We're bidding for the state health supply agency's framework tender. Its depots keep medical stock on racks, and pickers walk half the day. The agency wants a low robot that drives under a rack, lifts it, takes it to a picker, turns the right face toward them and brings it back. Count on 1,000 robots a year. The depots' own fitters will look after them, so a drive wheel has to come out from the side with hand tools.

The racks exist: 1,200 mm square, four legs with 1,100 mm clear between them, flat steel underside 320 mm above the floor. A full one weighs 600 kg, with its centre of gravity up to 1 m high and 100 mm off the middle. Lift its feet at least 25 mm clear, within 4 s. Aisles are 1,300 mm wide, so a rack must keep its heading while the robot changes direction; a quarter turn of the rack may take 3 s. We need 1.4 m/s loaded. Floors are dry sealed concrete with dips up to 3 mm. There's a printed code at each grid point on the floor and one under the middle of each rack; read both. It must run 8 hours on a charge. The installed charging posts give 58 V, 30 A through two sprung pins 28 mm apart, 96 mm above the floor. The mezzanine limits the robot to 170 kg. The area is fenced, but fitters go in, so it must see a person ahead and stop, to PL d (ISO 3691-4).

Price decides most of the tender: aim for 8,000 euros to build. We're a sheet-metal and welding shop with some machining, and we buy mouldings in. Our press brake stops at 6 mm steel, and only one milling machine takes a whole frame, so a frame gets one set-up on it.

## Design

## What the racks dictate

Lowered, the robot must pass under 320 mm; raised, it must stand above 345. I take 292 and 352, a stroke of 60. That leaves 28 mm over the pad and lifts the feet 32.

The robot is 896 long over its stop buttons and 684 wide over its cover, with rounded corners. It turns within a circle of about 955, inside the legs' 1,100. A 1,200 rack sweeps 1,697 when it turns, so in a 1,300 aisle the robot must turn beneath it. The turntable is fast enough to hold the rack's heading meanwhile: it reaches 72°/s, and the robot's spin is limited to 0.18 m/s at the wheels, or 36°/s. How true it holds, with 50 mm free on each side, is to be tested.

Rack and lift head weigh 6.2 kN. The hard case is starting at 1 m/s² with the rack 100 off centre. Its resultant then lies 100 + 0.68 m × 1/9.81 ≈ 170 mm from the axis. The rubber pad has a radius of 255; one of 150 would let the rack tip.

## Main choices

| Question | Taken | Alternative | Why it loses |
|---|---|---|---|
| Lift | three screws round an open middle | scissor or central screw | fills the middle, where both codes are read |
| Lift drive | one motor and a chain | a motor per screw | three motors, brakes and drives to buy, and they can fall out of step |
| Turning the rack | slewing ring on the lift | turn robot and rack together | 1,697 sweep |
| Drive wheels | on rockers, sharing the load | each on its own spring | see below |

## Keeping the drive wheels pressed down

Each drive wheel needs about 980 N under a full rack. Two plain springs of that force push with 1,960 N, but an empty robot of 150 kg weighs only 1,470 N: it would rise off its castors.

So each side has a rocker, with the wheel at one end and a castor at the other. Its pin is 200 mm from the axle and 100 from the castor's swivel, so a third of the pin's load reaches the wheel, and a rack presses the wheel down by its own weight. A 150 N spring on the tail adds 150 × 377/300 = 189 N, less about 22 N because it also lifts the chassis off the pin. Two castors under the chassis carry the other end.

A 3 mm dip under a wheel turns its rocker 0.7° against the chassis; the stop allows 1°.

The price is a shorter base toward the charging end, 200 mm from the axle to the pins. With the rack 100 off that way, the far castors stay down to about 1.3 m/s². Beyond that the chassis nods onto buffers. I set the normal ramps at 1 m/s².

## Torque and force

| Axis | Needed | Available |
|---|---|---|
| Wheels | 750 kg × 1 m/s² = 750 N, plus rolling loss | 2 × 43 N m / 0.1 m = 860 N rated; 100 N m peak each |
| Lift | 6.2 kN at 25 mm/s = 155 W | 400 W motor, 10:1; 9 kN rated |
| Turning | about 150 kg m² for an even load | 190 N m rated: a quarter turn in 2.2 s |

The 200 mm wheels run at 150 rpm, or 1.57 m/s. Two 6006 bearings sit close to each tread; the outer one carries 980 × 26.5/13 = 2.0 kN.

The screws have 5 mm lead. At 90% efficiency they need 5.5 N m, which is 240 N in the chain; it breaks at 8.9 kN. Ball screws run back under load, so the motor's brake holds the rack.

With the rack 100 off toward one column, that column carries 1,962 × (1 + 200/156) + 105 = 4.6 kN at rest, and 6.7 kN on a ramp of 1 m/s², as the guides lie 0.83 m below the rack's centre of gravity. Starting off can pull another column upward by about 2.6 kN, so each screw has a pair of angular-contact bearings, held down by a retainer.

The turntable's 20-tooth pinion drives 90 inner teeth. At 190 N m its gearbox gives 42 N m and is rated for 110.

## A frame that is milled once

Side rails are welded along a 6 mm base plate; ribs and webs stand on it. Three 20 mm feet are welded between them. After welding, one set-up mills all three column seats and bores, so the screws stand parallel whatever the weld has pulled. One ram locates the lift platform; the other two float 0.75 mm in their holes and are screwed fast with the head down.

| Pieces | Material | Process | What it asks of the shape |
|---|---|---|---|
| Frame | S235, 4 to 20 mm | laser cut, welded, powder coated | nothing over 6 mm is bent |
| Rockers | S235 | cut, faced, bored, welded, zinc plated | flat arm, tube across it |
| Wheel shafts, pivot pins | C45 | turned, milled | open keyways on the shafts |
| Hub housings, bearing retainers | free-cutting steel | turned | round, holes right through |
| Wheels | cast iron, TPU | sand cast, turned, overmoulded | 3° draft |
| Columns | 6063 extrusion | sawn, bored | screw channels in the section |
| Rams | hardened shafting | turned, tapped | one outside diameter as a slide |
| Lift platform | 6061 plate | laser cut, milled | counterbores and dowel holes all from the top |
| Brackets, trays | DC01, 5052 | cut, bent | flat blanks |
| Shell, fascias, panels | ABS | injection moulded | drawn along the body |
| Top cover | ABS | vacuum formed, routed | two shallow parts |

The price aim decides the shell: both ends use the same half, so one tool makes 2,000 a year. It also decides the single lift motor and the plain steel frame.

Motors, gearboxes, screws, chain, slewing ring, castors, bearings, cells, drives, computer and safety devices are bought.

## Seeing and stopping

A PL d laser scanner stands inside the leading end, behind a slot and within a steel guard. It sweeps 70° to each side, just past a rack's front corners. At 1.57 m/s it needs 1.57²/2 + 0.15 × 1.57 + 0.2 = 1.67 m, so the field is 1.7 m long.

Stop buttons, scanner, wheel encoders and a lift switch go to a safety controller, which ramps the drives down and then cuts their torque. The scanner is blind behind, so reverse is held to 0.3 m/s and used only to back onto the charging post.

Two cameras sit back to back on the lift axis. One looks through the base plate, the other through the turntable.

## Power and cables

Sixteen lithium iron phosphate cells give 51.2 V × 30 Ah = 1,536 Wh, in two closed modules. The battery's cables run along the right, most signals along the left. The lift head's cables hang in a rolling loop of 55 mm radius, nearly eight diameters of the thickest. Nothing electrical rides on the turntable.

## Assembly and service

The order is frame, castors, rockers with their drives, columns, chain, cameras, batteries and electronics, lift head, shells, top cover.

For a wheel change, a fitter jacks the robot up, takes off the top cover and both shell halves, and undoes a side door's eight screws. The charging end's half carries the key and is unplugged to come off. Laid down beyond that end, it is some 0.7 m from its socket, so the fitters' kit must hold a 1 m extension lead with the same M16 plug and socket, which isn't in the model yet. The other half stays unplugged, and its open stop circuit keeps the drives' torque off. With the brake released by the key, the wheel is turned until its four holes let a driver reach the hub screws. Wheel, shaft and bearings then come out sideways as one. The doors brace the frame and must be on in use.

## Check against the brief

| Target | Verdict |
|---|---|
| Fits under and between the legs | met: 292 high under 320, 955 circle between legs 1,100 apart |
| 600 kg, 100 off centre | to be tested: the far castors stay down at 1 m/s², but grip and the slewing ring's tilting load (5.9 kN × 0.17 m = 1.0 kN m) need proof; harder starts make it nod, so the drives must hold that ramp |
| Feet 25 mm clear | to be tested: 32 on a level floor, but a 3 mm dip under the far castors, whose wheels trail 480 from the rockers' pins, takes 3 × 800/480 = 5.0 off at the rack's leading edge. The 2 to spare must cover the tilt of load plate, slewing ring and frame under an off-centre rack, which has to be worked out before release |
| Lift in 4 s | to be tested: 54 mm at 25 mm/s take 2.2 s, which leaves 1.8 s for the ramps and the creep over the last 6 mm; the creep speed must be set to suit |
| Quarter turn in 3 s | met by calculation: 2.2 s with an even load, 2.3 s with it 100 off centre (150 + 600 × 0.1² = 156 kg m²); 3 s would allow 270 |
| 1.4 m/s | met: 1.57 |
| 3 mm dips | to be tested: the rockers have the travel, 0.7° of 1°, but the chassis stands on four points and must twist a little to keep them all loaded |
| Reading both codes | to be tested |
| 8 h | to be tested when new, missed with age: 190 W × 8 h = 1,520 Wh leaves no reserve, and aged cells will need a top-up. Cells worn to 80% need 1,520/0.8/51.2 = 37 Ah when new, so 40 Ah ones must go in, once the measured draw confirms that size. They are about a third bigger, and the present modules fill their bay between wheels and castors, so room for them has to be found |
| Charging posts | met in height and spacing, 96 and 28; the contacts lie 26 mm behind the nose, so the pins' reach is to be checked. 58 V is 3.63 V a cell, within the usual 3.65; the cells' maker must confirm that they take 30 A |
| 170 kg | to be weighed: the pieces add up to about 150 kg, and 40 Ah cells add a third of the present cells' 11.5 kg, about 4 |
| Person ahead, PL d | to be assessed; nothing watches the rear or sides. The robot drives nose first and backs only onto its charging post; there, and where racks turn, people must be kept out, with the picker beyond the 1,697 sweep. Elsewhere only its spins go unwatched, at up to 0.3 m/s at the corners: whether that is slow enough must be settled before release |
| Wheel out from the side | to be tested: the way out is clear with both shell halves off, and the extension lead, once made, lets the key release the brake to line up the wheel's holes |
| 8,000 euros | not costed: bought units, mouldings and our own hours must be priced before the bid; one lift motor, one shell tool and a plain steel frame serve it |

The weakest point is grip. A laden start needs 750/1,960 = 0.38 of friction before rolling loss, and I estimate 0.54 at worst with the rack off centre. Dusty concrete may not give that, so it needs an early test. Stopping for a person leans on the same grip: the laden ramp must be set from the lowest grip measured, and the scanner's field and the delay before the torque is cut lengthened to match.

Still open, and not in the model that follows:

- reversing and spins, which the scanner can't watch: hold up release
- keeping people away from turning racks: holds up release
- stopping distance on poor grip: holds up release
- battery size, and room for it: holds up release
- tilt of a raised rack, and so its feet's clearance: holds up release
- extension lead for wheel changes: to be added to the fitters' kit

design.py (build123d, millimetres) builds the pieces and their assembly, and ends with product, the parts list, where each made piece names the folder of its shop programs. Its other words: bodies: what moves as one, the first standing still; joins: how the copies of a body hold; joints: a tree, each at 0 in the pose drawn; stops: copies that meet at the end of a range; couples: gears, screws, belts and cables; rolls: how it runs on the floor; springs: their two ends; cables: drawn only; order: each copy with the way it comes from, and how far; show: about six seconds of the product at work; along: threaded on before the wire is fixed; carries: the load of its use; yearly: how many are made in a year; spec: the ratings, loads, sizes and flows of such a product; drives: what moves each axis; tools: tool points with their payload; unit: two parts of one bought reducer or screw. Part 1 of 5:

FILE: design.py
"""Shelf-lifting warehouse robot for 600 kg racks: two driven wheels, a three-screw lift and a turntable."""

import functools
import math

from build123d import *

# x runs along the wheel axle, y along the body with the charging end at -y. The lift is drawn fully up.

SIDES = (1, -1)
CORNERS = [(a, b) for b in SIDES for a in SIDES]
UP = (Align.CENTER, Align.CENTER, Align.MIN)
DOWN = (Align.CENTER, Align.CENTER, Align.MAX)
CLEAR = {3: 3.4, 4: 4.5, 5: 5.5, 6: 6.6, 8: 9, 10: 11}
PITCH = {3: 0.5, 4: 0.7, 5: 0.8, 6: 1, 8: 1.25, 10: 1.5}
CLINCH_HOLE, STANDOFF_HOLE = {4: 5.4, 5: 6.4}, 7.1

# Skin
HALF_W, HALF_L = 340, 440
END_R, CORNER_R, SIDE_TAPER = 850, 130, 2
SHELL_Z0, SHELL_Z1, SHELL_WALL, SEAM = 28, 214, 4, 1
DRAFT, SHUT_OFF = 0.6, 3.5  # the second is the lean of faces along which a mould's halves shut on each other
BROW = (76, 59, 233)  # half width at its foot and at its top, height
CHIN = (100, 20, 46, 3)  # half width, bottom, top, how proud
RECESS, LIP, WINDOW_EDGE = 10, 3.6, 3.5
SHELL_FILLET, PANEL_FILLET = 1.8, 1.25  # inside corners of the mouldings: half a wall
WINDOW = [(168, 56), (226, 148), (360, 148), (360, 203), (64, 203), (51, 226)]
WINDOW_RADII = [16, 28, 5, 5, 5, 7]
WINDOW_END = ((-247, 203), (-265, 148))
FASCIA_WALL, FASCIA_GAP, FASCIA_CREASE = 3, 0.5, 232
BED = RECESS + FASCIA_WALL  # the floor of the shell's recess, on which the fascia lies
BED_OPENING = [(92, 65), (92, 89), (165, 89), (165, 125), (92, 125), (92, 157), (171, 157), (171, 199), (50, 199), (40, 220)]
LENS = [(213, 174), (360, 174), (360, 199), (193, 199)]
LENS_END, LENS_WALL, LENS_LAND = ((-260, 199), (-273, 174)), 3, 4
PANEL = [(166, 60), (208, 127), (180, 157)]
PANEL_FACE, PANEL_WALL = 0.5, 2.5
PANEL_SCREWS = [(a * 140, z) for z in (80, 136) for a in SIDES]
RATING_PLATE, RATING_AT = (76, 45, 0.6), (82, 115.5)  # its size, and the middle of its left edge
PORT_W, PORT_H, PORT_Z, PORT_WALL = 134, 71, 107.5, 2.5
PORT_FRONT, PORT_FLOOR, PORT_EAR_Y, PORT_EAR_X, PORT_EAR_H = -440, -425, -416, 78, 44
SLOT_W, SLOT_H, SLOT_Z, SLOT_BACK = 50, 24, 96, -407.5
CONTACT_X, PORT_LAMPS = 14, [(-48, 101), (-48, 91)]
STOP_AT, RESET_AT, KEY_AT, PILOT_AT, SOCKET_AT = (140, 181), (-103, 184), (0, 185), (0, 207), (0, 156)
STOP_DEPTH = 42
BUTTON_HOLES = [(STOP_AT, 22.3), (RESET_AT, 16.2), (KEY_AT, 16.2), (PILOT_AT, 5.1), (SOCKET_AT, 12.2)]
ISOLATOR_AT, SOUNDER_AT, FAR_SOCKET_AT = (0, 180), (55, 180), (-55, 180)  # at the far end
FAR_BUTTON_HOLES = [(STOP_AT, 22.3), (RESET_AT, 16.2), (SOUNDER_AT, 16.2), (PILOT_AT, 5.1), (FAR_SOCKET_AT, 12.2)]
SIDE_STRIP, STRIP_AT, STRIP_PITCH = (80, 14, 1.5), (220, 45), 68  # its size; distance from the seam, height
SEAM_SCREW, SKIRT_SCREWS = (15, 200), [(STRIP_AT[0] + a * STRIP_PITCH / 2, STRIP_AT[1]) for a in SIDES]
SHELL_SCREWS = [SEAM_SCREW, *SKIRT_SCREWS]  # those of the far half
BOSS_D, PILOT_D, TAPPING_CLEAR = 6.6, 2.3, 3.2
COVER_T, COVER_LAP, COVER_BLEND, FIELD_LEAN = 3, 2, 8, 50
CROWN = [(-14, 210.3), (25, 222), (60, 227)]  # underside: inset from the skin, height
FIELD = (248, 262, 44, 241)  # raised field: half width, half length, corner radius, underside
COVER_SEAM_Y = -78  # the cover parts where the lift head is widest

# Chassis
FLOOR, BASE_T, RIB_T, WEB_T = 32, 6, 4, 6
RAIL_OUT, RAIL_IN = SHELL_WALL + WEB_T, SHELL_WALL + 2 * WEB_T  # the rails stand a wheel door's thickness inside the shell
RAIL_Y, RAIL_EAR_Z, RAIL_Z1, BULK_Y, BULK_Z1, CROSS_Z1 = 315, 125, 208, 224, 206, 168
BAY_Y = BULK_Y + RIB_T
WELL_Y, DOOR_Y, DOOR_SCREWS = 106, 130, [(119, z) for z in (42, 72, 164, 194)]  # half lengths of a wheel's well and of its door
FRONT_RIB_Y, REAR_RIB_Y, CHAIN_NOTCH = -124, WELL_Y + RIB_T, 22
MOTOR_WINDOW = (106, 108, 20)  # in each web: the gearbox passes through it, and the motor swings in it
# The base plate is open under each gearbox and rocker, where the wheels' dirt falls out: the well's inner edge, the edge of the post's shelf, and the drain's size and middle
WELL_X, SHELF_Y, DRAIN, DRAIN_AT = 200, 48, (88, 88, 15), (244, -152)
# Windows that lighten the ribs where they carry little: size, and where their middles lie
RIB_WINDOW, RIB_WINDOWS_AT, END_RIB_WINDOW, END_RIB_WINDOW_AT = (56, 60, 15), [(x, 122) for x in (-142, 0, 142)], (110, 30), (305, 66)
# Openings for cables: width, height, corner radius, and where their middles lie
NOTCH, NOTCH_X, TIE_Z = (56, 56, 6), 74, 130
MIDDLE_WINDOW, MIDDLE_WINDOW_AT, SIDE_WINDOW, SIDE_WINDOW_AT = (62, 126, 8), (71, 113), (70, 40, 10), (151, 176)
TRAY_SLOT, GUARD_LIP, GUARD_T, GUARD_GRIP = (76, 38, 11), 3, 1.5, 0.2
PANEL_SOCKET_AT = (-71, 193)
TONGUE_X, TONGUE_Y, END_RIB_X, END_RIB_Y = 156, 412, 146, 380
DECK_Z, DECK_T, ROCKER_DECK = 100, 8, 88
DECK_TOP = DECK_Z + DECK_T
CASTOR_X, CASTOR_Y, CASTOR_D, CASTOR_W, CASTOR_TRAIL, CASTOR_BOLT = 236, 300, 75, 26, 20, 30
BRACKET_T, BRACKET_WEB, BRACKET_W, COVER_SCREW_OUT, LAMP_Z, LAMP_PITCH = 3, 14, 84, -2, 187, 64
HANGER_X, HANGER_NECK, HANGER_SCREWS = (196, 262), 56, [(206, 190), (228, 190)]

# Wheel drives
# Each rocker is a bogie: a wheel at one end, a castor of the charging end at the other, the chassis on a pin between them, and a spring that presses the wheel down.
# With a rack (750 kg in all) each wheel bears 980 N and each castor 1350 N; empty, each wheel bears 390 N.
# With the rack's centre of gravity 1.1 m up, the far castors stay down to 2.2 m/s2, and to 1.25 if it stands 100 toward the charging end; the ramps are 1 m/s2.
# Beyond that the chassis nods one degree onto the buffers, and stands on the rockers' castors.
AXLE_Z, WHEEL_X, WHEEL_D, WHEEL_W, TREAD_T = 100, 265, 200, 50, 8
HUB_D, HUB_BOSS_Z, HUB_WEB, PULLER_HOLES, ACCESS_D = WHEEL_D - 2 * TREAD_T, 24, (30, 38), [(0, b * 45) for b in SIDES], 22
ARM_X, ARM_T, ARM_R, HUB_BOLT_R, SPIGOT_D, SPIGOT_L = 243, 12, 56, 42, 55, 14
SPOT_D, SPOT_DEPTH = 106, 1  # the arm is faced on both sides, for gearbox and hub housing
HOUSING_X = ARM_X + ARM_T - 2 * SPOT_DEPTH
WHEEL_BEARING, BEARING_FLOAT = (30, 55, 13), 0.1  # 6006
BEARING_X = ARM_X + SPIGOT_L
HOUSING_D, HOUSING_FLANGE, HOUSING_NOSE, HOUSING_L, HOUSING_LIP = 102, 8, 68, 34, 48
HOUSING_SEAT = BEARING_X + 2 * WHEEL_BEARING[2] + BEARING_FLOAT - HOUSING_X
# The wheel is pressed onto its shaft on the bench, and its fit alone holds 135 N m. The stub slides into the gearbox by hand, with fitting paste, so that no thrust reaches the gearbox's bearings.
# The stub's key bears 32 MPa at 43 N m and 75 at the peak; the wheel's key would bear 41 and 95 if its fit took nothing.
SHAFT_X, SHAFT_END_D, STUB_L, SHAFT_COLLAR, SHAFT_L = 214, 28, 38, (38, 5), 100.5
WHEEL_KEY, DRIVE_KEY, KEY_FLOOR, KEY_ROOF = (8, 7, 25, 88), (8, 7, 32, 17), 10, 17.3  # DIN 6885 B: width, height, length, place on the shaft; keyways from the axis
PIVOT_Y, PIVOT_Z, PIVOT_R, PIN_D, PIN_PLAY, LUG_T, ROCKER_SWING = -200, AXLE_Z, 27, 20, 0.04, 12, (-1, 3)
TUBE_D, TUBE_L, BUSH_D, BUSH_L, BUSH_FLANGE, END_PLAY = 32, 110, 23, 20, 1.5, 0.5
KEEPER, KEEPER_FLAT, KEEPER_SCREWS, PIN_END = (20, 38, 4), 6, [(PIVOT_Y + 18, PIVOT_Z + a * 11) for a in SIDES], 7
ARM_SLOT, ARM_WINDOW, ARM_WINDOW_AT = (20, 78), (84, 30), (-112, 106)  # the bulkhead's slot for the arm: width, floor
ARM_NOSE = 40  # the arm's depth where the castor's deck begins
# A seat on the arm's tail rides on a post, between a buffer below and the spring above; the post's upper sleeve ends its rise.
POST_X, POST_Y, POST_SLEEVES, SLEEVE_L, POST_WASHER = 220, 77, (12, 20), 60, (32, 3)
SEAT_Z, SEAT_T, SEAT_W, SEAT_HOLE, BUFFER = 69, 8, 42, 16, (13.5, 40, 32)
SPRING_WIRE, SPRING_D, SPRING_COILS, SPRING_FREE = 3, 30, 7, 100  # 6 N/mm: 150 N as fitted
POST_TOP = FLOOR + 2 * SLEEVE_L
SPRING_L = POST_TOP - SEAT_Z - SEAT_T

# Gearmotors: gearbox diameter and length, pilot, bolt circle radius and thread, motor frame, stator, brake and encoder lengths, rotor shaft,
# output shaft with its key's width and its length
DRIVE = dict(ring=100, gear=60, pilot=(SPIGOT_D, SPIGOT_L), bolts=(HUB_BOLT_R, 8), frame=80, stator=88, brake=32, encoder=18, shaft=19, ratio=20)
LIFT = dict(ring=60, gear=48, pilot=(40, 3), bolts=(26, 5), frame=60, stator=72, brake=32, encoder=16, shaft=14, output=(14, 5, 18), ratio=10)
TURN = dict(LIFT, ring=80, gear=70, pilot=(50, 3), bolts=(33, 6), output=(20, 6, 28), ratio=50)

# Lift
STROKE, LEAD, SCREW_R, COLUMN_ANGLES = 60, 5, 156, (90, 210, 330)
# Roller chain ISO 606 06B-1: it breaks at 8.9 kN and pulls 240 N with a rack, 580 N at the drive's peak
CHAIN_PITCH, ROLLER_D, CHAIN_H, CHAIN_INSIDE, CHAIN_W = 9.525, 6.35, 8.2, 5.72, 13.5
SPROCKET_Z, SPROCKET_W, SPROCKET_TEETH, SPROCKET_TIP, SPROCKET_HUB, TOOTH_W = 32.5, 18, 15, 49.3, 32, 5.3
SPROCKET_R, CHAIN_Z = CHAIN_PITCH / 2 / math.sin(math.pi / SPROCKET_TEETH), SPROCKET_Z + SPROCKET_W / 2
CHAIN_LINKS, IDLER_AT, IDLER_W, IDLER_HUB = 112, (50, -156), 12, (17, 19)
HATCH_D, END_WASHER_T, STOP_WASHER_T = 60, 2.5, 5
FOOT_Z, FOOT_T, FOOT_REACH, FOOT_SEAT, FOOT_SHOULDER = 58, 20, 46, (70, 2), 4  # the column's seat: width, depth
SCREW_BEARING = (15, 35, 11)  # 7202
BEARING_Z = FOOT_Z + FOOT_SHOULDER
BEARING_TOP = BEARING_Z + 2 * SCREW_BEARING[2]
COLUMN_W, COLUMN_R, COLUMN_L, COLUMN_CORE, TIE, TIE_SINK = 64, 8, 150, 49.2, 24.5, 10
COLUMN_Z, COLUMN_MOUTH, RETAINER_H, RETAINER_BORE, RETAINER_PLAY = FOOT_Z + FOOT_T - FOOT_SEAT[1], 55, 10.5, 29, 0.2
RETAINER_Z, RETAINER_BOLT_R = COLUMN_Z + 0.5, 22.5  # it stands clear of the foot, so that its screws clamp the bearings
MOUTH_DEPTH, BREATHER_D, BREATHER_Z = RETAINER_Z + RETAINER_H + RETAINER_PLAY - COLUMN_Z, 4, 16
RETAINER_FITS = (COLUMN_MOUTH - 0.03, SCREW_BEARING[1] + 0.02, BEARING_TOP - RETAINER_Z)  # outside, and bore and depth for the bearing
GUIDE_D, GUIDE_L, GUIDE_PLAY, WIPER_H = 50, 30, 0.14, 7  # short guides take the side force only; the three screws keep the head level
RAM_D, RAM_L, RAM_SPIGOT, RAM_BOLT, RAM_DRILL, NUT_LOCK_Z = 45, 149, (12, 11), 11, (25, 130), 10
# The first ram's spigot locates the head. The other two float in their holes, and are screwed fast where their bushes put them.
RAM_FLOAT, RAM_SINK, WASHER = 0.75, (14, 8.1), (6.4, 12, 1.6)
NUT_D, NUT_L, NUT_NOSE, NUT_SEAT = 38, 40, (35, 14), 41
RAM_Z = RETAINER_Z + RETAINER_H + STROKE
SCREW_TOP = RAM_Z + NUT_SEAT + NUT_NOSE[1]
LIFT_MOTOR_Y, SPACER_L, MOTOR_PLATE_T, MOTOR_PLATE_R, TAKE_UP, MOTOR_SLOTS = -185, 22, 10, 32, 3, [(48, -16), (0, 39), (-48, -16)]
LIFT_FACE = FLOOR + SPACER_L + MOTOR_PLATE_T
TENSION_Z, LIFT_SHOULDER = LIFT_FACE - MOTOR_PLATE_T / 2, LIFT_FACE - SPROCKET_Z - SPROCKET_W
SWITCH_X, SWITCH_Y, SWITCH_HEIGHTS, SWITCH_GAP, ALU_T = 125, -160, (185, 229), 1.5, 3  # they sense the cowl 6 before each end; the drive creeps the rest
SWITCH_SIZES = ((12, 60), (8, 40))  # thread and length: the lower one is a safety switch
SWITCH_FOOT_HOLES = [(a * 11, -24) for a in SIDES]

# The webs stand against the feet of the two side columns and are the rockers' inner lugs
WEB_X = SCREW_R * math.cos(math.radians(COLUMN_ANGLES[2])) + FOOT_REACH
TUBE_X = WEB_X + WEB_T + END_PLAY + BUSH_FLANGE
LUG_X = TUBE_X + TUBE_L + BUSH_FLANGE + END_PLAY
PIN_L = LUG_X + LUG_T + PIN_END - WEB_X

# Lift head and turntable
HEAD_R, COWL_T, COWL_H, COWL_PLAY, COWL_SEAM, HEAD_GAP, COWL_SCREW = 60, 1.2, 73, 0.2, 2, 4, 85
PLATFORM_Z, PLATFORM_T, PLATFORM_R, SIGHT_D = RAM_Z + RAM_L, 15, HEAD_R - COWL_T - COWL_PLAY, 70
PLATFORM_TOP = PLATFORM_Z + PLATFORM_T
MODULE, RING_TEETH, PINION_TEETH, PINION_W, PINION_Z = 2, 90, 20, TURN["output"][2], 7
PINION_Y = -MODULE * (RING_TEETH - PINION_TEETH) / 2
RING_D, RACE_D, RING_H, RING_STEP, OUTER_BOLT_R, INNER_BOLT_R = 268, 232, 24, 4, 125, 104
PLATE_Z, PLATE_D, PLATE_BORE, PLATE_T = PLATFORM_TOP + RING_STEP + RING_H, 520, 130, 8
PAD_D, PAD_BORE, PAD_T, GREASE_HOLE = 510, 250, 5, 20
# Two dowels are pressed into the slewing ring. On the platform the first finds a reamed hole, the second a slot that points at the first.
HOME_ANGLE, DOWEL_ANGLES, DOWEL_HOLE, DOWEL_L, DOWEL_PROUD = 22.5, (30, 150), 5.98, 20, 8
DOWEL_SEAT, DOWEL_SLOT, DOWEL_LEAD_IN = 6.03, (9, 9), 0.5  # the slot's length and depth
CLIP_AT, CLIP_DROP, CLIP_REACH = (-60, 14), 20, 14
# The head's cables hang in a rolling loop between two guides: its middle, radius, the height where its bend begins, and a guide's length
LOOP_X, LOOP_Y, LOOP_R, LOOP_Z, LOOP_GUIDE = -85, 75, 55, 142, 132
# A guard roofs the chain under the loop: its two legs, its ends, its underside, its thickness and the lip that keeps the loop on it
CHAIN_GUARD_XS, CHAIN_GUARD_YS, CHAIN_GUARD_Z, CHAIN_GUARD_T, CHAIN_GUARD_LIP = (-116, -36), (54, 102), 51, 1.5, 14
CHAIN_GUARD_SCREWS = [(CHAIN_GUARD_XS[0] - 13, sum(CHAIN_GUARD_YS) / 2 + b * 14) for b in SIDES]

# Electrics
BRIDGE_YS, BRIDGE_Z, BRIDGE_W, BRIDGE_FEET, CAMERA_BOLT, CAMERA_POST = (-36.5, 42.5), 125, 60, (-54, 60), 22, (12, 43)
FLOOR_SIGHT_D, GLASS_LAND, GLASS_T = 60, 4, 4
# Each ring light shines through a polariser, and the filter on its camera's lens is crossed with it: what window.
LENS_D, LENS_FRONT, FILTER_THREAD, POLARISER_D, POLARISER_GAP, POLARISER_T = 16, 52, (14, 2), 57, 5, 2
CELL, CELLS, POLE_Y, POLE_H, LINK_T, LINK_SLOT = (21, 100, 140), 8, 32, 4, 1.5, 1.5
CELL_PAD, CELL_GAP, LINER_T, END_T = 2, 1.5, 0.5, 8  # foam between the cells, squeezed to the gap, takes their swelling
CELL_PITCH = CELL[0] + CELL_GAP
STACK_L = CELLS * CELL_PITCH + CELL_GAP
BATTERY_X, BATTERY_Y, CASE_T, CASE_H, CASE_LIP = 201, 167, 1.5, 164, 50
CASE_X, CASE_Y = STACK_L / 2 + END_T, CELL[1] / 2 + LINER_T
CASE_EARS, CASE_SCREW_ZS, BATTERY_SOCKET = (CASE_X + 6.5, 36), (25, 140), (25, 32, 14)  # the socket's thread, its body and how far that hangs
POLE_Z = CASE_T + LINER_T + CELL[2] + POLE_H
MODULE_FUSE_L, BATTERY_PLUG, SOCKET_NECK, PLUG_GRIP, LOOM_SOCKET, LOOM_PLUG_L = 32, (28, 34, 13), 16, 7, (16, 20, 18), 34
SOCKET_KEY, SENSE_LUG = (2.6, 15), (0.8, 14)  # the key that keeps the socket from turning: width, reach; a tap's or thermistor's lug: thickness, reach
TRAY, TRAY_Y, TRAY_SCREWS = (372, 136), 299, (177, 59)
CONTROLLER, CONTROLLER_X, CONTROLLER_HOLES, BOARD_T, STANDOFF_L = (130, 100), -115, (60, 45), 1.6, 8
CONTROLLER_PLUGS = {
    "right lamps": (-48, -40), "near panel": (-25, -40), "drives": (4, -40), "charger": (23, -40), "floor light": (35, -40), "rack light": (47, -40),
    "left lamps": (-48, 40), "far panel": (-26, 40), "safety controller": (2, 40), "battery manager": (38, 40), "supply": (56, -16), "computer": (56, 14),
}
LAMP_BOARD, LAMP_PLUG_X, RING_LIGHT = (100, 26), 5, (64, 18)
# The scanner stands 25 inside the far end, in a steel guard of the chassis, and looks out through a slot: 70 degrees to each side, past the front corners of a rack.
SCANNER, SCANNER_Y, SCANNER_FOOT_T, SCAN_HEIGHT, SCAN_ANGLE = (80, 80, 95), 375, 8, 67, 70
SCANNER_Z = FLOOR + SCANNER_FOOT_T
SCAN_Z, SCAN_SLOT, SCAN_APEX = SCANNER_Z + SCAN_HEIGHT, (320, 30), SCANNER_Y - 13  # the slot's back walls meet behind the axis, to pass the beam's width
SCANNER_BOLT, SCANNER_TAIL = 28, (52, 288)  # the foot's tail: width, end
SCANNER_FOOT_SCREWS = [(a * 16, y) for y in (298, 324) for a in SIDES]
FENDER_W, FENDER_YS, FENDER_TOP, FENDER_SLOT_Y, FENDER_SLOT_R, FENDER_TAB, FENDER_PLAY = 94, (340, 421), 146, 380, 4, (56, 202), 1.5  # the hoop's tab carries the isolator: width, top
ISOLATOR_BODY, ISOLATOR_KNOB, ISOLATOR_KEY, ISOLATOR_STUD = (44, 50), (34, 22), (3, 12.9), (11, 12)  # across and deep; across and how far out; width and reach; offset and length
# The charge contacts stand on the chassis, in a block on two rubber mounts, and reach into the port's slot without touching it
DOCK_Y, DOCK_W, DOCK_DEPTH, DOCK_TOP, MOUNT_X, MOUNT_D, MOUNT_L = -379, 112, 22, 112, 38, 20, 15
CONTACT_BLOCK, CONTACT_HEAD, CONTACT_STEM, CONTACT_SHANK, CONTACT_HOLE = (96, 32, 12), (16, 10), 24, 4, 6.2
CONTACT_GROOVE, GROOVE_W = 2, CONTACT_HEAD[0] + 0.3
# Bought boxes: width, length, height, and where each stands on the base plate or the tray
SERVO_DRIVE, CONTACTOR, CONVERTER, BMS, FUSE, COMPUTER = (34, 110, 96), (44, 44, 52), (100, 56, 36), (100, 56, 22), (30, 46, 30), (120, 96, 44)
SAFETY, SAFETY_AT, SAFETY_ROW = (90, 64, 100), (-132, -177), 16
SERVO_DRIVES = [(x, -305) for x in (110, 60, -60, -110)]  # lift, right wheel, left wheel, turntable
CONTACTORS, CONVERTER_AT, BMS_AT, FUSE_AT, PORT_FUSE_AT, COMPUTER_X = [(100, 366), (19, -305)], (-80, 280), (80, 280), (-100, 366), (-23, -305), 110
STRAP, STRAP_AT = (20, 2, 60), (110, 60)  # the drain strap's width, thickness and how far it trails; it hangs beside the track of the floor codes
EAR, DRIVE_BLOCK_Y, ANTENNAS = 7, 38, [(51, b * 36) for b in SIDES]


def polar(r, angle):
    return r * math.cos(math.radians(angle)), r * math.sin(math.radians(angle))


def corner_centre():
    """Centre of the corner that touches both the tapered side and the bowed end."""
    slope, x0, y0, r = math.tan(math.radians(SIDE_TAPER)), HALF_W - CORNER_R / math.cos(math.radians(SIDE_TAPER)), HALF_L - END_R, END_R - CORNER_R
    a, b, c = 1 + slope**2, x0 * slope + y0, x0**2 + y0**2 - r**2
    y = (b + math.sqrt(b * b - a * c)) / a
    return Vector(x0 - slope * y, y)


def side_x(y, inset=0):
    return HALF_W - abs(y) * math.tan(math.radians(SIDE_TAPER)) - inset / math.cos(math.radians(SIDE_TAPER))


def end_y(x, inset=0):
    return END_R - HALF_L - math.sqrt((END_R - inset) ** 2 - x**2)


def on_end(x, z, inset=RECESS):
    """A place on the bowed end, its z pointing out."""
    normal = Vector(x, end_y(x, inset) - END_R + HALF_L, 0).normalized()
    return Plane((x, end_y(x, inset), z), x_dir=Vector(0, 0, 1).cross(normal), z_dir=normal).location


def on_side(side, y, z, inset=0):
    """A place on a tapered side, its z pointing out."""
    nx, ny = polar(1, math.copysign(SIDE_TAPER, y))
    return Plane((side * side_x(y, inset), y, z), x_dir=(0, 0, 1), z_dir=(side * nx, ny, 0)).location


def on_rail(y, inset):
    """How far along a rail the screw stands that enters the side at y, that far inside the skin."""
    return y / math.cos(math.radians(SIDE_TAPER)) + (inset - RAIL_OUT - WEB_T / 2) * math.tan(math.radians(SIDE_TAPER))


def across(y):
    """The upright plane at y, with x and z as its axes; it faces -y."""
    return Plane.XZ.offset(-y)


def both_halves(points):
    return [*points, *((-x, z) for x, z in reversed(points))]


def plan(inset=0, taper=SIDE_TAPER):
    """The body seen from above."""
    centre, r = corner_centre(), CORNER_R - inset
    side = centre + Vector(polar(r, taper))
    end = centre + (centre - Vector(0, HALF_L - END_R)).normalized() * r
    middle = centre + ((side + end) / 2 - centre).normalized() * r
    with BuildSketch() as outline:
        with BuildLine():
            for a, b in CORNERS:
                Line((a * (side.X + side.Y * math.tan(math.radians(taper))), 0), (a * side.X, b * side.Y))
                ThreePointArc(*((a * p.X, b * p.Y) for p in (side, middle, end)))
            for b in SIDES:
                ThreePointArc((end.X, b * end.Y), (0, b * (HALF_L - inset)), (-end.X, b * end.Y))
        make_face()
    return outline.sketch


@functools.cache
def hull(inset):
    """All that lies further in than inset, from below the floor to above the cover. In the recess its sides lean as a shut-off."""
    with BuildPart() as part:
        with BuildSketch(Plane.XY.offset(-40)):
            add(plan(inset, SHUT_OFF if inset > SHELL_WALL else SIDE_TAPER))
        extrude(amount=340, dir=(0, 0, 1))
    return part.part


def punch(points, radius, grow=0, back=-225, end=None):
    """An outline on the end, carried back to y = back with draft; end closes it on a slant at the sides."""
    depth = HALF_L + 10 + back
    with BuildPart() as part:
        with BuildSketch(across(-HALF_L - 10)) as outline:
            Polygon(*points, align=None)
            offset(amount=grow + 0.4, kind=Kind.INTERSECTION)
            for x, z in sorted((v.X, v.Y) for v in outline.vertices()):
                nearest = min(range(len(points)), key=lambda k: math.dist(points[k], (x, z)))
                fillet(outline.vertices().sort_by_distance((x, z, 0))[0], radius[nearest] if isinstance(radius, list) else radius)
        extrude(amount=-depth, taper=DRAFT)
        if end:
            (y1, z1), (y0, z0) = end
            split(bisect_by=Plane((0, y1 + grow, z1), z_dir=(0, z0 - z1, y1 - y0)))
    return part.part


def peg(x, z, d, y0, y1):
    """A boss or core pin along y, d across at y0 and narrowing toward y1."""
    with BuildPart() as part:
        with BuildSketch(across(y0)):
            with Locations((x, z)):
                Circle(d / 2)
        extrude(amount=y0 - y1, taper=DRAFT)
    return part.part


def triangle(radius):
    """Outline of the lift head: corners of that radius round the three screws."""
    with BuildSketch() as outline:
        RegularPolygon(SCREW_R, 3, rotation=COLUMN_ANGLES[0])
        offset(amount=radius)
    return outline.sketch


def castor_place(a, b, z=0):
    """At a castor's pivot, its x pointing out through the corner."""
    return Location((a * CASTOR_X, b * CASTOR_Y, z), math.degrees(math.atan2(b, a)))


def along(x):
    """The upright plane at x, with y and z as its axes."""
    return Plane.YZ.offset(x)


def outward(side, x, y=0, z=AXLE_Z):
    """A place x out from the middle, its z pointing to that side and its x up."""
    return Plane((side * x, y, z), x_dir=(0, 0, 1), z_dir=(side, 0, 0)).location


def upright(side, x, thickness):
    """Where a plate stands whose inner face is x out from the middle."""
    return along(x if side > 0 else -x - thickness).location


def grid(x, y):
    return [(a * x, b * y) for a, b in CORNERS]


def ears(at, size):
    return [(at[0], at[1] + b * (size[1] / 2 + EAR)) for b in SIDES]


def spots(places):
    return [(round(p.position.X, 3), round(p.position.Y, 3)) for p in places]


FLIP = Rot(180, 0, 0)
ENDS = [Location(), Rot(0, 0, 180)]
COVER_SCREWS = [(castor_place(a, b, CROWN[-1][1] + COVER_T) * Pos(COVER_SCREW_OUT, 0)).position for a, b in CORNERS]
COLUMNS = [Pos(*polar(SCREW_R, angle)) for angle in COLUMN_ANGLES]
RETAINER_BOLTS = [polar(RETAINER_BOLT_R, angle) for angle in COLUMN_ANGLES]
HATCHES = [*spots(COLUMNS), (0, LIFT_MOTOR_Y)]
IDLERS = both_halves([IDLER_AT])
CHAIN_WHEELS = [(HATCHES[0], 1), (HATCHES[1], 1), (IDLERS[1], -1), (HATCHES[3], 1), (IDLERS[0], -1), (HATCHES[2], 1)]  # the idlers lie outside the chain and wrap it round the motor's sprocket
BATTERIES = [Pos(a * BATTERY_X, BATTERY_Y, FLOOR) for a in SIDES]
CASTOR_BOLTS = spots(castor_place(1, 1) * Pos(p) for p in grid(CASTOR_BOLT, CASTOR_BOLT))
OUTER_BOLTS = [polar(OUTER_BOLT_R, 60 * k) for k in range(6)]
INNER_BOLTS = [polar(INNER_BOLT_R, 45 * k) for k in range(8)]
DOWELS = [polar(OUTER_BOLT_R, angle) for angle in DOWEL_ANGLES]
HOME_AT = polar(INNER_BOLT_R, HOME_ANGLE)
RAM_BOLTS = spots(c * Pos(p) for c in COLUMNS for p in grid(RAM_BOLT, RAM_BOLT))
COWL_SCREWS = [Rot(0, 0, 120 * k) * across(-SCREW_R / 2 - HEAD_R).location * Pos(a * COWL_SCREW, -PLATFORM_T / 2) for k in range(3) for a in SIDES]
MOTOR_SCREWS = [(x, LIFT_MOTOR_Y + y) for x, y in MOTOR_SLOTS]
BATTERY_SCREWS = spots(b * Pos(p) for b in BATTERIES for p in grid(*CASE_EARS))
LOOP_GUIDES = [Pos(LOOP_X - LOOP_R - 4, LOOP_Y, FLOOR) * Rot(0, 0, 180), Pos(LOOP_X + LOOP_R + 4, LOOP_Y, PLATFORM_Z) * FLIP]
GUIDE_HOLES = [(16, b * 9) for b in SIDES]
GUIDE_SCREWS = [spots(guide * Pos(p) for p in GUIDE_HOLES) for guide in LOOP_GUIDES]
BRACKET_SCREWS = [*((a * 18, y) for y in BRIDGE_FEET for a in SIDES), *((SWITCH_X + x, SWITCH_Y + y) for x, y in SWITCH_FOOT_HOLES), *GUIDE_SCREWS[0]]
UNITS = [*((at, SERVO_DRIVE) for at in SERVO_DRIVES), *((at, CONTACTOR) for at in CONTACTORS), (CONVERTER_AT, CONVERTER), (BMS_AT, BMS), (FUSE_AT, FUSE), (PORT_FUSE_AT, FUSE), (SAFETY_AT, SAFETY)]
UNIT_SCREWS = [p for at, size in UNITS for p in ears(at, size)]
POSTS = both_halves([(POST_X, POST_Y)])
EARTH_AT = (90, -392)
BASE_TAPS = {4: UNIT_SCREWS, 5: BATTERY_SCREWS + BRACKET_SCREWS + SCANNER_FOOT_SCREWS + CHAIN_GUARD_SCREWS + [EARTH_AT, STRAP_AT], 6: MOTOR_SCREWS, 8: IDLERS + POSTS}


def bolt_circle(motor):
    return [polar(motor["bolts"][0], 45 + 90 * k) for k in range(4)]


def strip(points, thickness):
    """Section of a bent sheet along its middle line, with inside radii of one thickness."""
    points = [Vector(p) for p in points]
    normals = [Vector(0, 0, 1).cross((b - a).normalized()) for a, b in zip(points, points[1:])]
    mitres = [normals[0], *((m + n) / (1 + m.dot(n)) for m, n in zip(normals, normals[1:])), normals[-1]]
    left, right = ([p + m * a * thickness / 2 for p, m in zip(points, mitres)] for a in SIDES)
    with BuildSketch() as section:
        Polygon(*right, *left[::-1], align=None)
        for k in range(1, len(points) - 1):
            turns_left = normals[k - 1].cross(normals[k]).Z > 0
            fillet(section.vertices().sort_by_distance(left[k])[0], thickness * (1 if turns_left else 2))
            fillet(section.vertices().sort_by_distance(right[k])[0], thickness * (2 if turns_left else 1))
    return section.sketch


def turned(*profile):
    """A solid of revolution about z through (diameter, z) points."""
    with BuildPart() as part:
        with BuildSketch(Plane.XZ):
            Polygon(*((d / 2, z) for d, z in profile), align=None)
        revolve(axis=Axis.Z)
    return part.part


def ring(bore, outside, length, z=0):
    return turned((bore, z), (outside, z), (outside, z + length), (bore, z + length))


def blind(thread, length):
    """A tapped blind hole down from z = 0: thread at the major diameter, then the core hole and its point."""
    core, deep = round(thread - PITCH[thread] + 0.001, 1), length + 3 * PITCH[thread]
    return turned((0, 0), (thread, 0), (thread, -length), (core, -length), (core, 0.182 * core - deep), (0, -deep))


def teeth(count, tip, root, thinner):
    """Involute teeth of the turntable's module, one centred on x."""
    base = MODULE * count / 2 * math.cos(math.radians(20))
    involute = lambda r: math.sqrt(r * r - base * base) / base - math.acos(base / r)
    half = lambda r: math.degrees((math.pi * MODULE / 2 - thinner) / (MODULE * count) + involute(MODULE * count / 2) - involute(max(r, base)))
    low, pitch = max(base, root), 360 / count
    flank = (low, (2 * low + tip) / 3, tip)
    with BuildSketch() as outline:
        with BuildLine():
            for k in range(count):
                for a in SIDES:
                    ThreePointArc(*(polar(r, k * pitch + a * half(r)) for r in flank))
                    if low > root:
                        Line(polar(root, k * pitch + a * half(low)), polar(low, k * pitch + a * half(low)))
                Line(polar(tip, k * pitch - half(tip)), polar(tip, k * pitch + half(tip)))
                Line(polar(root, k * pitch + half(low)), polar(root, (k + 1) * pitch - half(low)))
        make_face()
    return outline.sketch


def keyway(width, reach, z0, z1):
    """A keyway or key along z, from the axis out to reach on x."""
    with BuildPart() as part:
        with Locations((reach / 2, 0, z0)):
            Box(reach, width, z1 - z0, align=UP)
    return part.part


# ---------------------------------------------------------------- covers


def seam(part, first, second):
    """The edges of a part along which the skins of two bodies meet."""
    skins = first.shell(), second.shell()
    return [e for e in part.edges() if all(skin.distance_to(e @ 0.5) < 0.01 for skin in skins)]


@functools.cache
def shell_window(grow=0):
    return punch(both_halves(WINDOW), WINDOW_RADII + WINDOW_RADII[::-1], grow, end=WINDOW_END)


def chin(grow=0):
    width, bottom, top, _ = CHIN
    return punch(both_halves([(width - 8, bottom - 20), (width + 2, top)]), 4, grow, back=-400)


@functools.cache
def shell_moulding():
    rise = (HALF_L + 10) * math.tan(math.radians(DRAFT)) / 2
    with BuildPart() as edges:
        with BuildSketch(Plane.YZ):
            Polygon((-SEAM / 2, SHELL_Z0 - rise), (-SEAM / 2, SHELL_Z1), (-HALF_L - 10, SHELL_Z1), (-HALF_L - 10, SHELL_Z0 + rise), align=None)
        extrude(amount=HALF_W + 10, both=True)
        with BuildSketch(across(-400)):
            Polygon(*both_halves([(BROW[0], SHELL_Z1 - 5), (BROW[0], SHELL_Z1), (BROW[1], BROW[2])]), align=None)
        extrude(amount=50, taper=DRAFT)
        with BuildSketch(across(-400)):
            Polygon(*both_halves([(CHIN[0] - 4, CHIN[1]), (CHIN[0] + 2, CHIN[2])]), align=None)
        extrude(amount=50, taper=DRAFT)
    with BuildPart() as part:
        add(hull(0))
        add(chin() & hull(-CHIN[3]))
        add(edges.part, mode=Mode.INTERSECT)
        add(shell_window() - hull(BED), mode=Mode.SUBTRACT)
        fillet(seam(part, hull(0), shell_window()), WINDOW_EDGE)
        fillet(seam(part, hull(BED), shell_window()), SHELL_FILLET)
        fillet(seam(part, hull(0), chin()), CHIN[3] / 2)
        add(shell_room(), mode=Mode.SUBTRACT)
        add(punch(both_halves(BED_OPENING), 5, back=-380), mode=Mode.SUBTRACT)
        for a in SIDES:
            add(lens_outline(a, -2), mode=Mode.SUBTRACT)
    return part.part


def screw_seat(x):
    return round(end_y(abs(x) + 4, BED + LIP) + 0.3, 1)


@functools.cache
def shell_room():
    """The inside of a shell half, behind its wall and its recess."""
    with BuildPart() as part:
        add(hull(SHELL_WALL))
        add(chin(-CHIN[3]) & hull(SHELL_WALL - CHIN[3]))
        add(shell_window(LIP), mode=Mode.SUBTRACT)
        add(hull(BED + LIP))
        fillet(seam(part, hull(SHELL_WALL), shell_window(LIP)), SHELL_FILLET)
        fillet(seam(part, hull(BED + LIP), shell_window(LIP)), SHELL_FILLET + LIP)
        fillet(seam(part, hull(SHELL_WALL - CHIN[3]), chin(-CHIN[3])), CHIN[3] / 2)
        for x, z in PANEL_SCREWS:
            add(peg(x, z, 7.5, end_y(x, BED), screw_seat(x)), mode=Mode.SUBTRACT)
            add(peg(x, z, TAPPING_CLEAR + 0.2, screw_seat(x) + 1, end_y(x, BED) - 3) & hull(BED - 1))
    return part.part


def make_shell_half():
    with BuildPart() as part:
        add(shell_moulding())
        with Locations(*(on_side(a, -y, z) for y, z in SHELL_SCREWS for a in SIDES)):
            Hole(CLEAR[4] / 2, 6)
    return part.part


def lens_outline(side, grow=0):
    return punch([(side * x, z) for x, z in LENS][::side], 3 + grow / 2, grow, end=LENS_END)


def port_outline(grow=0):
    """The port's outside, which widens toward the back."""
    with BuildPart() as part:
        with BuildSketch(across(-400)):
            with Locations((0, PORT_Z)):
                RectangleRounded(PORT_W + 2 * grow + 0.8, PORT_H + 2 * grow + 0.8, 6 + grow)
        extrude(amount=50, taper=DRAFT)
    return part.part


def fascia_outside():
    """What the outer half of the fascia's mould forms: lamp windows and the two creases."""
    with BuildPart() as part:
        for a in SIDES:
            add(lens_outline(a, -LENS_LAND) - hull(BED))
            with BuildSketch(Plane.XY.offset(WINDOW[1][1] - 14)):
                y = end_y(FASCIA_CREASE, RECESS) + 2.5
                Polygon(*[(a * FASCIA_CREASE, y), (a * FASCIA_CREASE - 4, y - 7), (a * FASCIA_CREASE + 4, y - 7)], align=None)
            extrude(amount=LENS[0][1] - WINDOW[1][1] + 13, dir=(0, 0, 1))
    return part.part


def fascia_skin():
    with BuildPart() as part:
        add(shell_window(-FASCIA_GAP) & hull(RECESS))
        add(hull(BED), mode=Mode.SUBTRACT)
        fillet(seam(part, hull(BED), shell_window(-FASCIA_GAP)), SHELL_FILLET)
        add(fascia_outside(), mode=Mode.SUBTRACT)
        for x, z in PANEL_SCREWS:
            add(peg(x, z, TAPPING_CLEAR + 0.4, end_y(x, BED) + 3, end_y(x, RECESS) - 3), mode=Mode.SUBTRACT)
    return part.part


@functools.cache
def fascia_moulding():
    with BuildPart() as part:
        add(fascia_skin())
        for a in SIDES:
            add(peg(a * PORT_EAR_X, PORT_Z, BOSS_D, end_y(PORT_EAR_X, RECESS + 1.5), PORT_EAR_Y))
            add(peg(a * PORT_EAR_X, PORT_Z, PILOT_D, PORT_EAR_Y + 1, PORT_EAR_Y - 8), mode=Mode.SUBTRACT)
        add(port_outline(0.3), mode=Mode.SUBTRACT)
    return part.part


@functools.cache
def far_fascia_moulding():
    """With openings for the scanner's slot and the isolator's knob."""
    with BuildPart() as part:
        add(fascia_skin())
        add(drafted_box(*(size + 2 * PANEL_WALL + 0.6 for size in SCAN_SLOT), SCAN_Z, 6, -400, -HALF_L + 2, 0), mode=Mode.SUBTRACT)
        add(peg(*ISOLATOR_AT, ISOLATOR_KNOB[0] + 4, -HALF_L + 20, -HALF_L), mode=Mode.SUBTRACT)
    return part.part


def with_button_holes(moulding, holes):
    with BuildPart() as part:
        add(moulding)
        for at, d in holes:
            with Locations(on_end(*at)):
                Hole(d / 2, 6)
    return part.part


def make_fascia():
    return with_button_holes(fascia_moulding(), BUTTON_HOLES)


def make_far_fascia():
    return with_button_holes(far_fascia_moulding(), FAR_BUTTON_HOLES)


def lens(side):
    with BuildPart() as part:
        add(lens_outline(side) & hull(RECESS - LENS_WALL))
        add(hull(RECESS), mode=Mode.SUBTRACT)
        add((lens_outline(side, -LENS_LAND - 0.3) & hull(RECESS - 1)) - hull(RECESS + 0.6))
    return part.part


@functools.cache
def make_right_lens():
    return lens(1)


@functools.cache
def make_left_lens():
    with BuildPart() as part:
        add(mirror(lens(1), Plane.YZ, mode=Mode.PRIVATE))
    return part.part


@functools.cache
def panel_body(wall=0):
    with BuildPart() as part:
        with BuildSketch(across(-395)) as outline:
            Polygon(*both_halves(PANEL), align=None)
            if wall:
                offset(amount=-wall, kind=Kind.INTERSECTION)
            fillet(outline.vertices(), 12 - wall)
        extrude(amount=55, taper=1.5)
        with BuildSketch(Plane.XY):
            with Locations((0, END_R - HALF_L)):
                Circle(END_R - PANEL_FACE - wall)
        extrude(amount=SHELL_Z1, mode=Mode.INTERSECT)
        fillet(part.faces().sort_by(SortBy.AREA)[-2:].filter_by(GeomType.CYLINDER)[0].edges(), 7 - wall)
    return part.part


@functools.cache
def panel_room():
    """The inside of an orange panel, less its bosses."""
    with BuildPart() as part:
        add(panel_body(PANEL_WALL))
        for x, z in PANEL_SCREWS:
            add(peg(x, z, BOSS_D, end_y(x), end_y(x) + 16), mode=Mode.SUBTRACT)
        add(hull(RECESS))
        for x, z in PANEL_SCREWS:
            add(peg(x, z, PILOT_D, end_y(x) + 16, end_y(x, 2.5)))
    return part.part


def socket_notch():
    return peg(*SOCKET_AT, 21, -HALF_L - 10, -HALF_L + 20)


def make_orange_panel():
    with BuildPart() as part:
        add(panel_body())
        for room in (panel_room(), port_outline(0.3), socket_notch()):
            add(room, mode=Mode.SUBTRACT)
    return part.part


@functools.cache
def scan_funnel(wall=0):
    """The fan that the scanner's beam sweeps, or the outside of its walls."""
    apex, reach = wall / math.sin(math.radians(SCAN_ANGLE)) - SCAN_APEX, SCAN_SLOT[0]
    with BuildPart() as part:
        slot = drafted_box(*(size + 2 * wall for size in SCAN_SLOT), SCAN_Z, 3 + wall, -HALF_L - 1, 10 - SCAN_APEX)
        add(slot)
        with BuildSketch():
            Polygon((0, apex), *((-a * reach, apex - reach / math.tan(math.radians(SCAN_ANGLE))) for a in SIDES), align=None)
        fan = extrude(amount=SHELL_Z1, dir=(0, 0, 1), mode=Mode.PRIVATE)
        add(fan, mode=Mode.INTERSECT)
        fillet(seam(part, slot, fan), PANEL_FILLET + wall)
    return part.part


@functools.cache
def scanner_panel_room():
    """Behind the far end's panel: round its funnel, which stops short of the scanner's guard."""
    half, front = FENDER_W / 2 + FENDER_PLAY, -FENDER_YS[1] - FENDER_PLAY
    with BuildPart() as part:
        add(panel_room())
        add(scan_funnel(PANEL_WALL), mode=Mode.SUBTRACT)
        fillet(seam(part, panel_body(PANEL_WALL), scan_funnel(PANEL_WALL)), PANEL_FILLET)
        with BuildSketch(Plane.XY.offset(PANEL[0][1] + 10)) as outline:
            Polygon(*both_halves([(half, front), (half - (front + FENDER_YS[0]) * math.tan(math.radians(SHUT_OFF)), -FENDER_YS[0])]), align=None)
            fillet(outline.vertices().group_by(Axis.Y)[0], 4)
        extrude(amount=FENDER_TOP - PANEL[0][1] - 10, dir=(0, 0, 1))
    return part.part


def make_scanner_panel():
    with BuildPart() as part:
        add(panel_body())
        add(scan_funnel(PANEL_WALL) & hull(RECESS))
        add(scan_funnel(), mode=Mode.SUBTRACT)
        fillet(seam(part, panel_body(), scan_funnel()), PANEL_WALL)
        add(scanner_panel_room(), mode=Mode.SUBTRACT)
    return part.part


def make_rating_plate():
    """Curved to the orange panel; its left edge lies on the y axis."""
    width, height, thick = RATING_PLATE
    radius = END_R - PANEL_FACE
    with BuildPart() as part:
        with BuildSketch(Plane.YZ):
            Rectangle(height, thick, align=(Align.CENTER, Align.MIN))
        revolve(axis=Axis((0, 0, -radius), (0, 1, 0)), revolution_arc=math.degrees(width / (radius + thick / 2)))
    return part.part


def make_side_strip():
    """Lies under the two lower screws on each side of the charging end's shell."""
    length, height, thick = SIDE_STRIP
    with BuildPart() as part:
        with BuildSketch():
            RectangleRounded(height, length, 3)
            with Locations(*((0, b * STRIP_PITCH / 2) for b in SIDES)):
                Circle(CLEAR[4] / 2, mode=Mode.SUBTRACT)
        extrude(amount=thick)
    return part.part


def drafted_box(width, height, z, radius, y0, y1, draft=1):
    with BuildPart() as part:
        with BuildSketch(across(y0)):
            with Locations((0, z)):
                RectangleRounded(width, height, radius)
        extrude(amount=y0 - y1, taper=draft)
    return part.part


def port_frame():
    """Outside of the port housing: a sleeve with two ears."""
    with BuildPart() as part:
        add(port_outline())
        split(bisect_by=across(PORT_EAR_Y + PORT_WALL))
        add(hull(0), mode=Mode.INTERSECT)
        with BuildSketch(across(PORT_EAR_Y + PORT_WALL)):
            with Locations((0, PORT_Z)):
                RectangleRounded(2 * PORT_EAR_X + 14, PORT_EAR_H, 6)
            with Locations(*((a * PORT_EAR_X, PORT_Z) for a in SIDES)):
                Circle(TAPPING_CLEAR / 2, mode=Mode.SUBTRACT)
        extrude(amount=PORT_WALL)
    return part.part


def port_mouth(floor):
    return drafted_box(PORT_W - 2 * PORT_WALL, PORT_H - 2 * PORT_WALL, PORT_Z, 4, PORT_FRONT - 1, floor)


def port_back():
    return drafted_box(PORT_W - 2 * PORT_WALL, PORT_H - 2 * PORT_WALL, PORT_Z, 4, PORT_EAR_Y + 4, PORT_FLOOR + PORT_WALL)

def port_slot():
    return drafted_box(SLOT_W, SLOT_H, SLOT_Z, 3, PORT_FLOOR - 1, SLOT_BACK)


def make_port_housing():
    with BuildPart() as part:
        add(port_frame())
        add(port_mouth(PORT_FLOOR), mode=Mode.SUBTRACT)
        add(port_back(), mode=Mode.SUBTRACT)
        add(drafted_box(SLOT_W + 2 * PORT_WALL, SLOT_H + 2 * PORT_WALL, SLOT_Z, 5.5, PORT_FLOOR + 1, SLOT_BACK))
        add(port_slot(), mode=Mode.SUBTRACT)
        front, back, ears = (part.faces().filter_by(Plane.XZ).filter_by_position(Axis.Y, y - 0.01, y + 0.01) for y in (PORT_FLOOR, PORT_FLOOR + PORT_WALL, PORT_EAR_Y))
        roots = [ear.edges().sort_by_distance((0, PORT_EAR_Y, PORT_Z))[0] for ear in ears]
        fillet([*front[0].outer_wire().edges(), *back.edges(), *roots], PANEL_FILLET)
        fillet(seam(part, port_mouth(PORT_FLOOR), port_slot()), PANEL_FILLET + PORT_WALL)
        with BuildSketch(across(PORT_FLOOR - 1)):
            with Locations(*PORT_LAMPS):
                Circle(5.2 / 2)
        extrude(amount=-25, mode=Mode.SUBTRACT)
    return part.part


@functools.cache
def cover_form(skin=0):
    """The top cover's underside as a solid, or its outside with skin = its thickness."""
    width, length, radius, top = FIELD
    foot, flare = CROWN[0][1] - 10, (BROW[0] - BROW[1]) / (BROW[2] - SHELL_Z1)
    with BuildPart() as field:
        with BuildSketch(Plane.XY.offset(CROWN[1][1] - 2)):
            more = skin * math.tan(math.radians(90 - FIELD_LEAN) / 2) + (top + skin - CROWN[1][1] + 2) * math.tan(math.radians(FIELD_LEAN))
            RectangleRounded(2 * (width + more), 2 * (length + more), radius + more)
        extrude(amount=top + skin - CROWN[1][1] + 2, taper=FIELD_LEAN)
        fillet(field.faces().sort_by(Axis.Z)[-1].edges(), COVER_BLEND + skin)
    with BuildPart() as spine:
        for y, z in ((HALF_L + 12, BROW[2] + skin), (length - 20, top - 2 + skin)):
            with BuildSketch(across(y)) as outline:
                half = BROW[1] + 2 + skin * math.tan(math.atan(1 / flare) / 2)
                Polygon(*both_halves([(half + (z - foot - 2) * flare, foot + 2), (half, z)]), align=None)
                fillet(outline.vertices().group_by(Axis.Y)[-1], COVER_BLEND + skin)
        loft(ruled=True)
    with BuildPart() as part:
        for inset, z in [(CROWN[0][0] - 1, foot), *((inset, z + skin) for inset, z in CROWN)]:
            with BuildSketch(Plane.XY.offset(z)):
                add(plan(inset))
        loft(ruled=True)
        add(field.part)
        with PolarLocations(0, 2):
            add(spine.part)
    return part.part


def cover_plan(end):
    """The part of the top cover at the far (1) or near (-1) end, seen from above."""
    with BuildSketch() as outline:
        add(plan(-COVER_LAP))
        add(triangle(HEAD_R + HEAD_GAP), mode=Mode.SUBTRACT)
        split(bisect_by=Plane((0, COVER_SEAM_Y + end * SEAM / 2, 0), z_dir=(0, end, 0)))
    return outline.sketch


def top_cover(end):
    """With its two screws out, each part slides out toward its end, under the load plate or a rack."""
    with BuildPart() as part:
        add(cover_form(COVER_T))
        with BuildSketch():
            add(cover_plan(end))
            with Locations(*((p.X, p.Y) for p in COVER_SCREWS)):
                Circle(3, mode=Mode.SUBTRACT)
        extrude(amount=PLATE_Z, dir=(0, 0, 1), mode=Mode.INTERSECT)
        add(cover_form(), mode=Mode.SUBTRACT)
    return part.part


def make_near_top_cover():
    return top_cover(-1)


def make_far_top_cover():
    return top_cover(1)


# ---------------------------------------------------------------- chassis


def make_base_plate():
    quarter = [(side_x(88, RAIL_IN), 88), (side_x(BAY_Y, RAIL_IN), BAY_Y), (TONGUE_X, BAY_Y), (TONGUE_X, TONGUE_Y)]
    well = [(WELL_X, -88), (WELL_X, SHELF_Y), (WHEEL_X - 6, SHELF_Y), (WHEEL_X - 6, 88)]
    with BuildPart() as part:
        with BuildSketch() as outline:
            Polygon(*both_halves([*((x, -y) for x, y in reversed(quarter)), *well, *quarter]), align=None)
            fillet([v for v in outline.vertices() if abs(v.X) < WHEEL_X and abs(v.Y) != BAY_Y], 10)
            Circle(FLOOR_SIGHT_D / 2, mode=Mode.SUBTRACT)  # the floor camera looks through
            with Locations(*both_halves([DRAIN_AT])):
                RectangleRounded(*DRAIN, mode=Mode.SUBTRACT)
            with Locations(*HATCHES):  # the sprockets go in and come out from below
                Circle(HATCH_D / 2, mode=Mode.SUBTRACT)
            for thread, places in BASE_TAPS.items():
                with Locations(*places):
                    Circle(thread / 2, mode=Mode.SUBTRACT)
        extrude(amount=BASE_T, dir=(0, 0, 1))
    return part.part


RAIL_TAPS = [(on_rail(y, SHELL_WALL), z) for y, z in DOOR_SCREWS]
RAIL_STANDOFFS = [(on_rail(y, 0), z) for y, z in SKIRT_SCREWS]


def make_side_rail():
    """From a wheel's well to a corner, x along it and y up; at the far end its ear carries a castor deck, to beyond the swivel."""
    with BuildPart() as part:
        with BuildSketch() as outline:
            Polygon((WELL_Y, SHELL_Z0), (RAIL_Y, SHELL_Z0), (RAIL_Y, RAIL_EAR_Z), (BAY_Y + 4, RAIL_EAR_Z), (BAY_Y + 4, RAIL_Z1), (WELL_Y, RAIL_Z1), align=None)
            fillet(outline.vertices().filter_by(lambda v: abs(v.Y - RAIL_EAR_Z) < 1), 15)
            with Locations((-PIVOT_Y - 9, PIVOT_Z)):  # the pivot pin and its keeper pass through
                RectangleRounded(42, 44, 5, mode=Mode.SUBTRACT)
            with Locations((176, 163)):
                RectangleRounded(68, 54, 20, mode=Mode.SUBTRACT)
            for places, d in ((RAIL_TAPS, 6), (RAIL_STANDOFFS, STANDOFF_HOLE)):
                with Locations(*places):
                    Circle(d / 2, mode=Mode.SUBTRACT)
        extrude(amount=WEB_T / 2, both=True)
    return part.part
